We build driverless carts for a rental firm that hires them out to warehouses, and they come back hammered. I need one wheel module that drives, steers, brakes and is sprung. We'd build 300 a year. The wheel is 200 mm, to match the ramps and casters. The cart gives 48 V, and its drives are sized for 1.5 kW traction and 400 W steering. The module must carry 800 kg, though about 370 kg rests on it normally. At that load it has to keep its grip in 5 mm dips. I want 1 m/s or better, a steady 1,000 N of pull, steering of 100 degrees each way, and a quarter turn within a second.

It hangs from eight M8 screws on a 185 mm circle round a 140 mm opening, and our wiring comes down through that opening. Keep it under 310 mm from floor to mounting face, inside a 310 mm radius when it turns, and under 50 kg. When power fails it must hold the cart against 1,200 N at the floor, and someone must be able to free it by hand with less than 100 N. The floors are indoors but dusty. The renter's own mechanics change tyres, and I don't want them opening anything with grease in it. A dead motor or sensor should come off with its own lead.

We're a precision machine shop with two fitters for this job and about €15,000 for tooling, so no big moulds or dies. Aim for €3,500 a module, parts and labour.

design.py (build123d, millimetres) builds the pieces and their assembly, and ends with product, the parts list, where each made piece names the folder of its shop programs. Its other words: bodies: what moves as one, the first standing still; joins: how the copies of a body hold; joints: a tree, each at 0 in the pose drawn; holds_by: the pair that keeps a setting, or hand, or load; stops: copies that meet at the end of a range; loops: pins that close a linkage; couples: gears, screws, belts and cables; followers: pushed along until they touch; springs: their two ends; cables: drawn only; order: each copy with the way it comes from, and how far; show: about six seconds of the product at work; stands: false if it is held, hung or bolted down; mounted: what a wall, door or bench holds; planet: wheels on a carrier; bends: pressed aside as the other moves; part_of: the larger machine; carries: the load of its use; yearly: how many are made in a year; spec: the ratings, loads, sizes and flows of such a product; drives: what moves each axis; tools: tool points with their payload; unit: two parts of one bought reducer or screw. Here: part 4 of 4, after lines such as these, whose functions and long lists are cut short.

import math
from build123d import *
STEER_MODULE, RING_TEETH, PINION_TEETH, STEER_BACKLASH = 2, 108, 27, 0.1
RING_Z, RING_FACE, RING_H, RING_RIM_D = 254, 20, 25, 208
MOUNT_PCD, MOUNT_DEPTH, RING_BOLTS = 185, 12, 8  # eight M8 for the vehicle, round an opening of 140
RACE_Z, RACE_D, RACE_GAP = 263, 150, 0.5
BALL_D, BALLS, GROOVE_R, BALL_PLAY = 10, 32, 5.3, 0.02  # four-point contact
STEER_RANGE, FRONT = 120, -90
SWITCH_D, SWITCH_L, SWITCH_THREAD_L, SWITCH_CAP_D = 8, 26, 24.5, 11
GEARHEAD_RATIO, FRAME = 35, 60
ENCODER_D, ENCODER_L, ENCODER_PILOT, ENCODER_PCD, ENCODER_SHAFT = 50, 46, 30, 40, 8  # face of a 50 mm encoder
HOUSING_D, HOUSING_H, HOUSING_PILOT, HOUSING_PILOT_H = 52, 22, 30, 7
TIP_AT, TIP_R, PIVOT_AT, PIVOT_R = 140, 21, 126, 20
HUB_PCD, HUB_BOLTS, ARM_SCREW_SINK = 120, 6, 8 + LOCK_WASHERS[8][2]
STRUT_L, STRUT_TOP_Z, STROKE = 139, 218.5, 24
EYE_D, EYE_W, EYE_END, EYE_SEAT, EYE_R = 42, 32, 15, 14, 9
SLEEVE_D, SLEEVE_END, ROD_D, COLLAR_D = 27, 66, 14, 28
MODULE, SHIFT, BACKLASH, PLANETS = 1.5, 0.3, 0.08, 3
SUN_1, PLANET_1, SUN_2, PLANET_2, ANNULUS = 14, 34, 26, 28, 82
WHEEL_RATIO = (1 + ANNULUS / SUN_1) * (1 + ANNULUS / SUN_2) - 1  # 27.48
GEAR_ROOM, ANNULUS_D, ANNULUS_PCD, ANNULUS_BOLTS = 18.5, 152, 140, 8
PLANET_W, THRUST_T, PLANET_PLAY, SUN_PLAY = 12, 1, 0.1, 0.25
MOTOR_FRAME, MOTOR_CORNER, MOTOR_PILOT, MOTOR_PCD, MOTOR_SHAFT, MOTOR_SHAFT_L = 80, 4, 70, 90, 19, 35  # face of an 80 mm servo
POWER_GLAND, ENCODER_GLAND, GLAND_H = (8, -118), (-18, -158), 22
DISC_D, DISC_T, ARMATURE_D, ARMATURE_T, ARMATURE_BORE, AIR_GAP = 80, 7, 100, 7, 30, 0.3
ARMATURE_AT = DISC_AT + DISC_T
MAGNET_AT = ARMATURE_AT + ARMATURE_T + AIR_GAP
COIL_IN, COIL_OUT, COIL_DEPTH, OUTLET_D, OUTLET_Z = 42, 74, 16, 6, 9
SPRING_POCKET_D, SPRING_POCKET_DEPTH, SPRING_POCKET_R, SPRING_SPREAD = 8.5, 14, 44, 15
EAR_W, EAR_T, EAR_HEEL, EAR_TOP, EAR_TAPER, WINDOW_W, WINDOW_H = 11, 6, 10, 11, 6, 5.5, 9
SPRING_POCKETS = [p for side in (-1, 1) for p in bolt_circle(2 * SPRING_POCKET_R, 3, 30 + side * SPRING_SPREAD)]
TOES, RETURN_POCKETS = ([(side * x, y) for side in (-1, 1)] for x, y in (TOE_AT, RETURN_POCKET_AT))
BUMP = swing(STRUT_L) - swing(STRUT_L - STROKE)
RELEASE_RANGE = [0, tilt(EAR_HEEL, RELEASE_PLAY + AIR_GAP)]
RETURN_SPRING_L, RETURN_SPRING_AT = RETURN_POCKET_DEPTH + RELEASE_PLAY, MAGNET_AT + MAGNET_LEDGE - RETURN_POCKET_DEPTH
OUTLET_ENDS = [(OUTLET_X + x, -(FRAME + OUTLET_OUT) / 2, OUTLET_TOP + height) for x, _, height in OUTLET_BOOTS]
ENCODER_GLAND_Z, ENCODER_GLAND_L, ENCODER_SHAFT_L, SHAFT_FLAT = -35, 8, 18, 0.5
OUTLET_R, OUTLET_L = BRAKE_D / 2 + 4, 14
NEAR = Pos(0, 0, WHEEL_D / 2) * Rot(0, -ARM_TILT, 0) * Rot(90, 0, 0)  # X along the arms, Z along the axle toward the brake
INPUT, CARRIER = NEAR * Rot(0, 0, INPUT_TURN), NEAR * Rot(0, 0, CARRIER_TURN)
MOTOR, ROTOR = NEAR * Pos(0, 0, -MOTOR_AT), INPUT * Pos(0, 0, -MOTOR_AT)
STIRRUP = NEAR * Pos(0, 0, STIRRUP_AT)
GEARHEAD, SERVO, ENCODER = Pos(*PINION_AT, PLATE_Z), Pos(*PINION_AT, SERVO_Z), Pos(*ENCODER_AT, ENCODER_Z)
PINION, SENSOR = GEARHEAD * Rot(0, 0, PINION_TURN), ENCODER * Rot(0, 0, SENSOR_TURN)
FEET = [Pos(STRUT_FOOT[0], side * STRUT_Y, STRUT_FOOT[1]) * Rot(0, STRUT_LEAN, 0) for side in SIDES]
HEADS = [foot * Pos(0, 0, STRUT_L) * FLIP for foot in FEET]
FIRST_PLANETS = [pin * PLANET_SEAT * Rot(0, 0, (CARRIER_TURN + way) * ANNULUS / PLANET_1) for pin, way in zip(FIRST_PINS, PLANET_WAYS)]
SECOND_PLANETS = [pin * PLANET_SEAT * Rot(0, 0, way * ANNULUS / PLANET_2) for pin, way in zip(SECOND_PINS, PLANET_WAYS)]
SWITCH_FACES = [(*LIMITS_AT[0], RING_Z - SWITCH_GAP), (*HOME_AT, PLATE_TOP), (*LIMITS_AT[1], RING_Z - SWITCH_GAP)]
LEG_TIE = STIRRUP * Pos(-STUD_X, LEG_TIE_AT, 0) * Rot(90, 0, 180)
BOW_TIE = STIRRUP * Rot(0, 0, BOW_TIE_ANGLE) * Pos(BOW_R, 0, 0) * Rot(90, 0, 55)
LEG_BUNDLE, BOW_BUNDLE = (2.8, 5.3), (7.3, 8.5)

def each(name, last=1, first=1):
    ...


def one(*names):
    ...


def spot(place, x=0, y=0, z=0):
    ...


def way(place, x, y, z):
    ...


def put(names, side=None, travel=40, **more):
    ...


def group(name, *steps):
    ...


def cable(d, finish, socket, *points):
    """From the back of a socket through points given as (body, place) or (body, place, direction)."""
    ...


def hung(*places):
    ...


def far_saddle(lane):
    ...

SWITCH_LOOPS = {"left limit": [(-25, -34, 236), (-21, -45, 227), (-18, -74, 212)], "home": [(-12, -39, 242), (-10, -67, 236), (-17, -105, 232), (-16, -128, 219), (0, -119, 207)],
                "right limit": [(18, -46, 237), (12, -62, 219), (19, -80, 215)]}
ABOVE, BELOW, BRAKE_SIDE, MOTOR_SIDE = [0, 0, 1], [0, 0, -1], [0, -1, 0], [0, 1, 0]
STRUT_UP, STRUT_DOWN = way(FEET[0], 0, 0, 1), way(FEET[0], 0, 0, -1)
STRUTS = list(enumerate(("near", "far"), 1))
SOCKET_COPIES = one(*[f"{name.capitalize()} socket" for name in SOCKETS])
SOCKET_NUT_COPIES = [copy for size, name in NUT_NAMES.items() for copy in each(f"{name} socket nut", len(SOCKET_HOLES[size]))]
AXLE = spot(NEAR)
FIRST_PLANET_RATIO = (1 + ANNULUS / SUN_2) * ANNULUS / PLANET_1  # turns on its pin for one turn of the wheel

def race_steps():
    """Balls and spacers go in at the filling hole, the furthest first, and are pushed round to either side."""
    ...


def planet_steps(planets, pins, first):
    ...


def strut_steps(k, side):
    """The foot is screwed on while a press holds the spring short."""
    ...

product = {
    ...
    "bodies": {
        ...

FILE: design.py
        "frame": one("Inner ring", "Filling plug", "Plug pin", "Steering plate", "Pivot bracket", "Strut bar", "Gearhead flange", "Gearhead ring", "Gearhead back", "Gearhead adapter",
                     "Steering servo", "Encoder housing", "Angle encoder", "Encoder bearing outer", "Raceway seal", "Grease nipple", "Connector plate")
        + each("Connector plate screw", 4) + SOCKET_COPIES + SOCKET_NUT_COPIES + each("Cable saddle", 2) + each("Saddle screw", 4) + each("Bracket washer", 4) + each("Bracket screw", 4)
        + each("Ball", BALLS) + each("Ball spacer", BALLS) + each("Ring screw", RING_BOLTS) + each("Proximity switch", 3) + each("Switch nut", 3) + each("Frame dowel", 4)
        + each("Frame screw", 3) + each("Pivot bush", 2) + each("Gearhead screw", 4) + each("Servo screw", 4) + each("Outlet screw", 2) + each("Housing screw", 3) + each("Encoder screw", 3)
        + each("Frame lock washer", 3) + each("Stop pin", 2) + each("Strut screw", 2) + each("Strut spacer", 2) + each("Screw cap", 2),
        "steering pinion": one("Gearhead output", "Pinion key", "Steering pinion", "End washer", "End lock washer", "End screw"),
        "steering rotor": one("Servo rotor", "Servo key", "Gearhead input"),
        "encoder pinion": one("Encoder pinion", "Encoder shaft", "Encoder bearing inner", "Set screw"),
        "arms": one("Brake hub", "Motor hub", "Fixed bearing outer", "Bore circlip", "Brake side seal", "Loose bearing outer", "Motor side seal", "Traction motor", "Brake flange", "Magnet body",
                    "Brake coil", "Coil grommet", "Dust band", "Dust cap", "Bearing shim", "Motor adapter", "Level plug", "Breather")
        + each("Sealing washer", ANNULUS_BOLTS + 2, ANNULUS_BOLTS + 1) + each("Return spring", 2) + each("Pivot lock washer", 2) + each("Arm lock washer", 2 * HUB_BOLTS)
        + each("Swing arm", 2) + each("Cross shaft", 2) + each("Pivot screw", 2) + each("Arm screw", 2 * HUB_BOLTS) + each("Hub dowel", 2) + each("Strut screw", 4, 3) + each("Strut spacer", 4, 3)
        + each("Screw cap", 4, 3) + each("Wheel bearing inner", 2) + each("Hub pin", PLANETS) + each("Planet washer", 6, 4) + each("Sun washer", 2, 2) + each("Motor screw", 4) + each("Flange screw", 3)
        + each("Brake pillar", 3) + each("Screw sleeve", 3) + each("Brake screw", 3) + each("Brake spring", 6),
        **{f"{side} strut sleeve": [f"Strut body-{k}", f"Strut buffer-{k}", f"Strut gland-{k}", f"Gland bush-{k}"] + each("Eye bush", 2 * k, 2 * k - 1) for k, side in STRUTS},
        **{f"{side} strut rod": [f"Strut rod-{k}", f"Stop collar-{k}", f"Strut foot-{k}", f"Grease plug-{k}", f"Strut spring-{k}"] + each("Eye bush", 2 * k + 4, 2 * k + 3) for k, side in STRUTS},
        "wheel": one("Tread", "Wheel rim", "Wheel core", "Wheel cover", "Cover seal", "Output ring") + each("Wheel screw", ANNULUS_BOLTS) + each("Sealing washer", ANNULUS_BOLTS)
        + each("Rim screw", ANNULUS_BOLTS) + each("Ring dowel", 2) + each("Wheel bearing outer", 2) + each("Wheel seal", 2),
        "carrier": one("Carrier", "Second sun", "Sun washer", "Sun needle bearing") + each("Carrier pin", PLANETS) + each("Planet washer", PLANETS),
        **{f"first planet {k}": [f"First planet-{k}", f"Planet needle bearing-{k}"] for k in range(1, PLANETS + 1)},
        **{f"second planet {k}": [f"Second planet-{k}", f"Planet needle bearing-{k + PLANETS}"] for k in range(1, PLANETS + 1)},
        "input shaft": one("Input shaft", "Fixed bearing inner", "Shaft circlip", "Loose bearing inner", "Motor rotor", "Motor key", "Driver key", "Brake driver", "Friction disc")
        + one("Coupling key", "Input coupling hub", "Coupling spider", "Motor coupling hub") + each("Coupling screw", 2) + ["Shaft circlip-2", "End washer-2", "End lock washer-2", "End screw-2"],
        "armature": one("Armature") + each("Release stud", 2),
        "stirrup": one("Stirrup", "Brake cable tie", "Servo cable tie") + each("Release pin", 2),
    },
    # Every screw, the struts' glands and studs and the release studs are set in threadlocker, which also keeps each foot and stud in line with its pin
    "joins": [
        ["Filling plug-1", "Inner ring-1", "glue"],  # set in sealant; its pin holds it
        *[[pin, "Steering plate-1", "press"] for pin in each("Stop pin", 2)], *[[bush, "Pivot bracket-1", "press"] for bush in each("Pivot bush", 2)],
        ["Encoder bearing inner-1", "Encoder pinion-1", "press"],
        # Dowels (m6 in H7) are tapped in; they stand at their nominal sizes
        *[[pin, "Steering plate-1", "press"] for pin in each("Frame dowel", 4)], *[[pin, "Wheel core-1", "press"] for pin in each("Ring dowel", 2)],
        ["Hub dowel-1", "Brake hub-1", "press"], ["Hub dowel-2", "Motor hub-1", "press"],
        # These rings are push fits; a shoulder holds each one way and its balls the other
        ["Wheel bearing inner-1", "Brake hub-1", "press"], ["Wheel bearing inner-2", "Motor hub-1", "press"],
        # Spring pins, wrapped bushes and lip seals are sold oversize for a plain bore; they stand at their fitted sizes
        ["Plug pin-1", "Inner ring-1", "press"], *[[pin, "Stirrup-1", "press"] for pin in each("Release pin", 2)],
        *[[f"Eye bush-{2 * k - n}", f"Strut body-{k}", "press"] for k, _ in STRUTS for n in (0, 1)], *[[f"Eye bush-{2 * k + 4 - n}", f"Strut foot-{k}", "press"] for k, _ in STRUTS for n in (0, 1)],
        *[[f"Gland bush-{k}", f"Strut gland-{k}", "press"] for k, _ in STRUTS],
        ["Wheel seal-1", "Wheel core-1", "press"], ["Wheel seal-2", "Wheel cover-1", "press"], ["Brake side seal-1", "Brake hub-1", "press"], ["Motor side seal-1", "Motor hub-1", "press"],
        *[[cap, screw, "snap"] for cap, screw in zip(each("Screw cap", 4), each("Strut screw", 4))],
        ["Raceway seal-1", "Inner ring-1", "press"], ["Upper raceway seal-1", "Ring gear-1", "press"], *[[f"Strut buffer-{k}", f"Strut body-{k}", "press"] for k, _ in STRUTS],
        ["Tread-1", "Wheel rim-1", "overmould"], ["Wheel bearing outer-1", "Wheel core-1", "press"], ["Wheel bearing outer-2", "Wheel cover-1", "press"],
        *[[pin, "Brake hub-1", "press"] for pin in each("Hub pin", PLANETS)], *[[pin, "Carrier-1", "press"] for pin in each("Carrier pin", PLANETS)],
        *[[cup, gear, "press"] for cup, gear in zip(each("Planet needle bearing", 2 * PLANETS), each("First planet", PLANETS) + each("Second planet", PLANETS))],
        ["Second sun-1", "Carrier-1", "glue"], ["Sun needle bearing-1", "Second sun-1", "press"],
        ["Fixed bearing inner-1", "Input shaft-1", "press"], ["Loose bearing inner-1", "Input shaft-1", "press"], ["Bore circlip-1", "Brake hub-1", "snap"], ["Shaft circlip-1", "Input shaft-1", "snap"],
        ["Shaft circlip-2", "Input shaft-1", "snap"],  # ties the two hubs together while the far arm is off
        ["Brake coil-1", "Magnet body-1", "glue"], ["Coil grommet-1", "Magnet body-1", "press"], ["Dust cap-1", "Magnet body-1", "press"], ["Dust band-1", "Brake flange-1", "press"],
        ["Brake cable tie-1", "Stirrup-1", "tie"], ["Servo cable tie-1", "Stirrup-1", "tie"],
    ],
    "joints": [
        # The drive keeps the steering within its range; a limit switch trips at 123 degrees, and a stop pin meets the track's end at 130.
        {"name": "steering", "type": "hinge", "on": "base", "moves": "frame", "at": [0, 0, RACE_Z], "axis": ABOVE, "range": [-STEER_RANGE, STEER_RANGE]},
        {"name": "steering pinion", "type": "hinge", "on": "frame", "moves": "steering pinion", "at": spot(GEARHEAD), "axis": ABOVE},
        {"name": "steering rotor", "type": "hinge", "on": "frame", "moves": "steering rotor", "at": spot(SERVO), "axis": ABOVE},
        {"name": "encoder pinion", "type": "hinge", "on": "frame", "moves": "encoder pinion", "at": spot(ENCODER, z=HOUSING_H), "axis": ABOVE},
        {"name": "suspension", "type": "hinge", "on": "frame", "moves": "arms", "at": spot(NEAR, PIVOT_AT), "axis": MOTOR_SIDE, "range": [0, BUMP],
         "holds_by": ["Strut spring-1", "Strut body-1"]},
        *[{"name": f"{side} strut swing", "type": "hinge", "on": "frame", "moves": f"{side} strut sleeve", "at": spot(HEADS[k - 1]), "axis": MOTOR_SIDE} for k, side in STRUTS],
        *[{"name": f"{side} strut stroke", "type": "slide", "on": f"{side} strut sleeve", "moves": f"{side} strut rod", "at": spot(HEADS[k - 1], z=SLEEVE_END), "axis": STRUT_UP, "range": [0, STROKE]}
          for k, side in STRUTS],
        {"name": "traction", "type": "hinge", "on": "arms", "moves": "wheel", "at": AXLE, "axis": MOTOR_SIDE},
        {"name": "carrier", "type": "hinge", "on": "arms", "moves": "carrier", "at": AXLE, "axis": MOTOR_SIDE},
        {"name": "input shaft", "type": "hinge", "on": "arms", "moves": "input shaft", "at": AXLE, "axis": MOTOR_SIDE},
        *[{"name": f"first planet {k}", "type": "hinge", "on": "carrier", "moves": f"first planet {k}", "at": spot(place, z=PLANET_W / 2), "axis": MOTOR_SIDE} for k, place in enumerate(FIRST_PLANETS, 1)],
        *[{"name": f"second planet {k}", "type": "hinge", "on": "arms", "moves": f"second planet {k}", "at": spot(place, z=PLANET_W / 2), "axis": MOTOR_SIDE} for k, place in enumerate(SECOND_PLANETS, 1)],
        {"name": "armature", "type": "slide", "on": "arms", "moves": "armature", "at": spot(NEAR, z=ARMATURE_AT), "axis": BRAKE_SIDE, "range": [0, AIR_GAP]},
        {"name": "brake release", "type": "hinge", "on": "armature", "moves": "stirrup", "at": spot(STIRRUP), "axis": way(NEAR, 1, 0, 0), "range": RELEASE_RANGE, "holds_by": "hand"},
    ],
    "loops": [{"between": [f"{side} strut rod", "arms"], "at": spot(FEET[k - 1]), "axis": MOTOR_SIDE} for k, side in STRUTS],
    "stops": [
        {"joint": "suspension", "at": 0, "between": ["Strut rod-1", "Strut gland-1"]}, {"joint": "suspension", "at": BUMP, "between": ["Stop collar-1", "Strut gland-1"]},
        {"joint": "brake release", "at": 0, "between": ["Stirrup-1", "Magnet body-1"]},
    ],
    "couples": [
        {"follows": "steering pinion", "drive": "steering", "ratio": RING_TEETH / PINION_TEETH, "between": ["Steering pinion-1", "Ring gear-1"], "planet": True},
        {"follows": "encoder pinion", "drive": "steering", "ratio": RING_TEETH / PINION_TEETH, "between": ["Encoder pinion-1", "Ring gear-1"], "planet": True},
        {"follows": "steering rotor", "drive": "steering pinion", "ratio": GEARHEAD_RATIO, "between": ["Gearhead input-1", "Gearhead output-1"], "unit": True},
        *[{"follows": f"second planet {k}", "drive": "traction", "ratio": ANNULUS / PLANET_2, "between": [f"Second planet-{k}", "Output ring-1"]} for k in range(1, PLANETS + 1)],
        {"follows": "carrier", "drive": "second planet 1", "ratio": -PLANET_2 / SUN_2, "between": ["Second sun-1", "Second planet-1"]},
        *[{"follows": f"first planet {k}", "drive": "traction", "ratio": FIRST_PLANET_RATIO, "between": [f"First planet-{k}", "Output ring-1"], "planet": True}
          for k in range(1, PLANETS + 1)],
        {"follows": "input shaft", "drive": "first planet 1", "ratio": -WHEEL_RATIO / FIRST_PLANET_RATIO, "between": ["Input shaft-1", "First planet-1"], "planet": True},
    ],
    "followers": [{"joint": "armature", "between": ["Stirrup-1", "Magnet body-1"], "toward": -1}],
    "bends": [[f"Strut buffer-{k}", f"Strut rod-{k}"] for k, _ in STRUTS],
    "springs": [
        *[{"copy": f"Return spring-{k}", "from": ["arms", spot(NEAR, *at, RETURN_SPRING_AT)], "to": ["stirrup", spot(STIRRUP, *at, -EAR_T / 2)]} for k, at in enumerate(RETURN_POCKETS, 1)],
        *[{"copy": f"Strut spring-{k}", "from": [f"{side} strut rod", spot(FEET[k - 1], z=EYE_SEAT)], "to": [f"{side} strut sleeve", spot(HEADS[k - 1], z=EYE_SEAT)]} for k, side in STRUTS],
        *[{"copy": f"Brake spring-{k}", "from": ["armature", spot(NEAR, *at, MAGNET_AT - AIR_GAP)], "to": ["arms", spot(NEAR, *at, MAGNET_AT + SPRING_POCKET_DEPTH)]} for k, at in enumerate(SPRING_POCKETS, 1)],
    ],
    # Steering: 1.27 N m x 140 at 90 %, its peak held to what the gearhead bears. Traction: 4.77 N m x 27.48 at 94 %, its peak at the drive's 100 A.
    "drives": [
        {"joint": "steering", "by": ["Steering servo-1", "Servo rotor-1"], "rated": 160, "peak": 270, "speed": 129},
        {"joint": "traction", "by": ["Traction motor-1", "Motor rotor-1"], "rated": 123, "peak": 310, "speed": 655, "brake": True},
    ],
    "tools": [{"on": "Ring gear-1", "at": [0, 0, RING_Z + RING_H], "payload_kg": 800}],
    # The coil springs carry 280 to 390 kg over the wheel's first 9 mm, and the buffers join them for the last 3: 800 kg rides half way into these, and the stop collars meet at 1125 kg.
    "carries": [{"on": ["Tread-1"], "newtons": 7850, "way": ABOVE}],
    # The two-channel servo drive stands in the vehicle. Its battery feed has a fuse and a contactor; the stop button opens the contactor and the brake output.
    # 48 V, 39 A (100 A for 2 s, which socket and cores bear), drive channel 1: traction motor, 3 x 6 mm2 and earth, socket "traction power".
    # 48 V, 11 A (19 A for 2 s, likewise), drive channel 2: steering servo, 3 x 1.5 mm2 and earth, socket "steering power".
    # 24 V, 1.05 A, the drive's brake output: brake coil, 2 x 0.5 mm2, socket "brake".
    # 5 V, 0.2 A each, the drive's feedback inputs: the two motor encoders, shielded pairs, sockets "traction encoder" and "steering encoder".
    # 24 V, 0.1 A, the 60 W converter packed with the module, which also feeds the brake output: angle encoder on CAN, socket "angle encoder"; the three switches on the drive's limit and home inputs, 3 x 0.25 mm2 each.
    # The sockets turn with the frame, so no lead of the module twists; the loops below the saddles only follow the suspension.
    # The steering twists the vehicle's own torsion-rated loom, which plugs in from above and has 0.7 m free (170 degrees a metre).
    # Each unit comes off with its lead and socket, once the socket's nut and the saddle are undone.
    "cables": [
        # The traction power lead is four loose cores in a braided sleeve
        cable(10, "black rubber", "traction power", *hung((0, 5, 245), (0, 19, 232), (0, 36, 228)), far_saddle(0), *hung((0, 115, 233), (0, 164, 228), (0, 204, 201)),
              ("arms", spot(MOTOR, POWER_GLAND[0], MOTOR_FRAME / 2 + GLAND_H, POWER_GLAND[1]), way(NEAR, 0, -1, 0))),
        cable(5, "black rubber", "traction encoder", *hung((-11, 43, 241)), far_saddle(-1), *hung((-13, 127, 225), (-22, 207, 207)),
              ("arms", spot(MOTOR, ENCODER_GLAND[0], MOTOR_FRAME / 2 + GLAND_H, ENCODER_GLAND[1]), way(NEAR, 0, -1, 0))),
        cable(5, "black rubber", "angle encoder", *hung((11, 43, 241)), far_saddle(1), *hung((18, 116, 221), (41, 152, 204), (71, 159, 190)),
              ("frame", spot(ENCODER, 0, ENCODER_D / 2 + ENCODER_GLAND_L, ENCODER_GLAND_Z), BRAKE_SIDE)),
        cable(5.5, "black rubber", "brake", *hung((-26, 0, 235), (-12, -39, 232), (-8, -67, 231), (-17, -88, 216)), ("arms", (-42, -103, 156)), ("arms", (-55, -118, 139)),
              ("stirrup", spot(LEG_TIE, LEG_BUNDLE[1]), way(NEAR, -0.15, -1, 0.15)), ("arms", spot(NEAR, -55, 3, 125)), ("arms", spot(NEAR, -53, -22, 121)), ("arms", spot(NEAR, -39, -44, 116)),
              ("arms", spot(NEAR, -OUTLET_L / 2, -OUTLET_R, MAGNET_AT + OUTLET_Z), way(NEAR, 1, 0, 0))),
        {"d": 3, "finish": "black rubber", "through": [["arms", spot(NEAR, 0, -r, MAGNET_AT + OUTLET_Z), way(NEAR, 0, 1, 0)] for r in (OUTLET_R, COIL_OUT / 2 - 0.1)]},
        cable(8, "black rubber", "steering power", *hung((28, -17, 243), (12, -31, 231), (-3, -73, 233), (-5, -87, 226), (-5, -99, 211)), ("arms", (3, -127, 176)),
              ("stirrup", spot(BOW_TIE, BOW_BUNDLE[1], 3.2)), *hung((55, -143, 154), (77, -140, 143)), ("frame", spot(SERVO, *OUTLET_ENDS[0]), (0.15, 0, -1))),
        cable(6, "black rubber", "steering encoder", *hung((30, 3, 237), (21, -24, 226), (6, -67, 235), (3, -82, 228)), ("arms", (5, -109, 182)),
              ("stirrup", spot(BOW_TIE, BOW_BUNDLE[1], -4)), *hung((62, -135, 155), (88, -136, 144)), ("frame", spot(SERVO, *OUTLET_ENDS[1]), BELOW)),
        *[cable(3, "grey rubber", name, *hung(*loop), ("frame", (x, y, z - SWITCH_L), ABOVE)) for (name, loop), (x, y, z) in zip(SWITCH_LOOPS.items(), SWITCH_FACES)],
    ],
    "order": [
        put("Steering plate-1"), put(each("Frame dowel", 4), BELOW, 15), put(each("Stop pin", 2), ABOVE, 25),
        group("bracket", put("Pivot bracket-1"), put("Pivot bush-1", BRAKE_SIDE, 25), put("Pivot bush-2", MOTOR_SIDE, 25)),
        put("@bracket", BELOW, 20), put(each("Bracket washer", 4), BELOW, 10), put(each("Bracket screw", 4), BELOW), put("Strut bar-1", BELOW, 20),
        put(each("Frame lock washer", 3), ABOVE, 20), put(each("Frame screw", 3), ABOVE),
        group("outer ring", put("Ring gear-1"), put("Striker-1", BELOW, 10)),
        group("slewing ring", put("Inner ring-1"), put("@outer ring", ABOVE), *race_steps(), put("Plug pin-1", ABOVE, 30), put("Raceway seal-1", BELOW, 10),
              put("Upper raceway seal-1", ABOVE, 10), put("Grease nipple-1", ABOVE, 15)),
        put("@slewing ring", ABOVE), put(each("Ring screw", RING_BOLTS), ABOVE, 50),
        group("carrier", put("Second sun-1"), put("Sun needle bearing-1", BRAKE_SIDE, 20), put("Carrier-1", MOTOR_SIDE, 15), put("Sun washer-1", MOTOR_SIDE, 10), *planet_steps("First planet", "Carrier pin", 0)),
        group("tyre", put("Wheel rim-1"), put("Tread-1", in_place="poured")),
        group("motor hub", put("Motor hub-1"), put("Hub dowel-2", MOTOR_SIDE, 30), put("Bearing shim-1", BRAKE_SIDE, 20)),
        group("cover", put("Wheel cover-1"), put(["Wheel bearing outer-2", "Wheel bearing inner-2"], MOTOR_SIDE, 30), put("Wheel seal-2", MOTOR_SIDE, 15), put("@motor hub", MOTOR_SIDE, 30)),
        group("motor", put(one("Traction motor", "Motor rotor")), put("Motor key-1", way(INPUT, 1, 0, 0), 10), put("Motor coupling hub-1", BRAKE_SIDE), put("Coupling screw-2", way(INPUT, 1, 0, 0), 15)),
        group("drive unit", put("Wheel core-1"), put(each("Ring dowel", 2), MOTOR_SIDE, 70),
              put(one("Wheel bearing outer", "Wheel bearing inner"), BRAKE_SIDE, 30), put("Wheel seal-1", BRAKE_SIDE, 15), put("Brake hub-1", BRAKE_SIDE), put("Hub dowel-1", BRAKE_SIDE, 30),
              put("Output ring-1", MOTOR_SIDE, 60), *planet_steps("Second planet", "Hub pin", PLANETS), put("Sun washer-2", MOTOR_SIDE, 60), put("@carrier", MOTOR_SIDE, 60),
              put("Input shaft-1", MOTOR_SIDE, 140), put("Brake side seal-1", BRAKE_SIDE, 85), put(one("Fixed bearing outer", "Fixed bearing inner"), BRAKE_SIDE, 75),
              put("Bore circlip-1", BRAKE_SIDE, 65), put("Shaft circlip-1", BRAKE_SIDE, 65), put("Cover seal-1", MOTOR_SIDE, 65), put("@cover", MOTOR_SIDE, 65),
              put(each("Sealing washer", ANNULUS_BOLTS), MOTOR_SIDE), put(each("Wheel screw", ANNULUS_BOLTS), MOTOR_SIDE, 100),
              put("Motor side seal-1", MOTOR_SIDE, 55), put(one("Loose bearing outer", "Loose bearing inner"), MOTOR_SIDE, 45), put("Shaft circlip-2", MOTOR_SIDE, 45),
              put("Coupling key-1", way(INPUT, 1, 0, 0), 8), put("Input coupling hub-1", MOTOR_SIDE), put("Coupling screw-1", way(INPUT, 1, 0, 0), 65), put("Coupling spider-1", MOTOR_SIDE, 20),
              put(each("Sealing washer", ANNULUS_BOLTS + 2, ANNULUS_BOLTS + 1), MOTOR_SIDE, 10), put(one("Level plug", "Breather"), MOTOR_SIDE, 15),
              put("@tyre", MOTOR_SIDE, 110), put(each("Rim screw", ANNULUS_BOLTS), MOTOR_SIDE),
              put("Swing arm-2", MOTOR_SIDE), put(each("Arm lock washer", 2 * HUB_BOLTS, HUB_BOLTS + 1), MOTOR_SIDE, 20), put(each("Arm screw", 2 * HUB_BOLTS, HUB_BOLTS + 1), MOTOR_SIDE),
              put("Cross shaft-1", BRAKE_SIDE, 30), put("Pivot lock washer-2", MOTOR_SIDE, 20), put("Pivot screw-2", MOTOR_SIDE)),
        put("@drive unit", MOTOR_SIDE, 240), put("Cross shaft-2", BRAKE_SIDE, 30), put("Swing arm-1", BRAKE_SIDE, 60),
        put(each("Arm lock washer", HUB_BOLTS), BRAKE_SIDE, 20), put(each("Arm screw", HUB_BOLTS), BRAKE_SIDE), put("Pivot lock washer-1", BRAKE_SIDE, 20), put("Pivot screw-1", BRAKE_SIDE),
        *[step for k, side in STRUTS for step in strut_steps(k, side)],
        put("Motor adapter-1", MOTOR_SIDE, 15), put("@motor", MOTOR_SIDE, 50), put(each("Motor screw", 4), MOTOR_SIDE, 50),
        put("Brake flange-1", BRAKE_SIDE), put(each("Flange screw", 3), BRAKE_SIDE), put("Driver key-1", way(INPUT, 1, 0, 0), 8), put("Brake driver-1", BRAKE_SIDE, 20),
        put("End washer-2", BRAKE_SIDE, 10), put("End lock washer-2", BRAKE_SIDE, 10), put("End screw-2", BRAKE_SIDE, 20), put("Friction disc-1", BRAKE_SIDE, 20),
        group("magnet", put("Magnet body-1"), put("Brake coil-1", MOTOR_SIDE, 20), put("Coil grommet-1", way(NEAR, 0, -1, 0), 20), put("Dust cap-1", BRAKE_SIDE, 10)),
        group("armature", put("Armature-1"), put(each("Release stud", 2), BRAKE_SIDE, 15)),
        group("brake", put("@magnet"), put(each("Brake spring", 6), MOTOR_SIDE, 20), put("@armature", MOTOR_SIDE), put(each("Return spring", 2), BRAKE_SIDE, 30), put("Stirrup-1", BRAKE_SIDE, 25),
              put("Release pin-1", way(NEAR, 1, 0, 0), 15), put("Release pin-2", way(NEAR, -1, 0, 0), 15), put(each("Brake pillar", 3), MOTOR_SIDE, 20)),
        put("Dust band-1", BRAKE_SIDE, 30), put("@brake", BRAKE_SIDE), put(each("Screw sleeve", 3), BRAKE_SIDE, 25), put(each("Brake screw", 3), BRAKE_SIDE, 65),
        group("servo", put(one("Steering servo", "Servo rotor")), put("Servo key-1", [1, 0, 0], 10), put(each("Outlet screw", 2), BRAKE_SIDE, 10)),
        group("steering drive", put(one("Gearhead flange", "Gearhead ring", "Gearhead back", "Gearhead adapter", "Gearhead output", "Gearhead input")), put("Pinion key-1", way(PINION, 1, 0, 0), 10),
              put("@servo", BELOW), put(each("Servo screw", 4), BELOW, 25)),
        put("@steering drive", BELOW), put(each("Gearhead screw", 4), ABOVE, 50), put("Steering pinion-1", ABOVE), put("End washer-1", ABOVE, 15),
        put("End lock washer-1", ABOVE, 15), put("End screw-1", ABOVE, 25),
        group("angle encoder", put("Encoder housing-1"), put(one("Angle encoder", "Encoder shaft"), BELOW, 25), put(each("Encoder screw", 3), ABOVE)),
        group("encoder pinion", put("Encoder pinion-1"), put(one("Encoder bearing outer", "Encoder bearing inner"), BELOW, 30)),
        put("@angle encoder", BELOW, 15), put(each("Housing screw", 3), ABOVE, 50), put("@encoder pinion", ABOVE, 60), put("Set screw-1", way(SENSOR, 1, 0, 0), 30),
        *[step for k in (1, 2, 3) for step in (group(f"switch {k}", put(f"Proximity switch-{k}"), put(f"Switch nut-{k}", ABOVE, 25)), put(f"@switch {k}", BELOW, 20))],
        group("connectors", put("Connector plate-1"), put(SOCKET_COPIES, BELOW, 25), put(SOCKET_NUT_COPIES, ABOVE, 20)),
        put("@connectors", ABOVE, 20), put(each("Connector plate screw", 4), ABOVE, 20), put(each("Cable saddle", 2), BELOW, 15), put(each("Saddle screw", 4), BELOW, 15),
        put(one("Brake cable tie", "Servo cable tie"), in_place="tied"),
    ],
    "show": [
        {"move": {"traction": 240}, "seconds": 1.2},
        {"move": {"traction": 420, "suspension": BUMP}, "seconds": 0.6},
        {"move": {"traction": 600, "suspension": 0}, "seconds": 0.6},
        {"move": {"traction": 840, "steering": 90}, "seconds": 1.2},
        {"move": {"traction": 1200, "steering": -90}, "seconds": 2},
        {"move": {"traction": 1440, "steering": 0}, "seconds": 1.2},
    ],
    "spec": {
        "grams": 38000,  # the pieces' volumes come to about 42000
        "volts": 48, "watts": 1900,
        "mates": [["Ring gear-1", f"PCD {MOUNT_PCD}"]],
    },
}
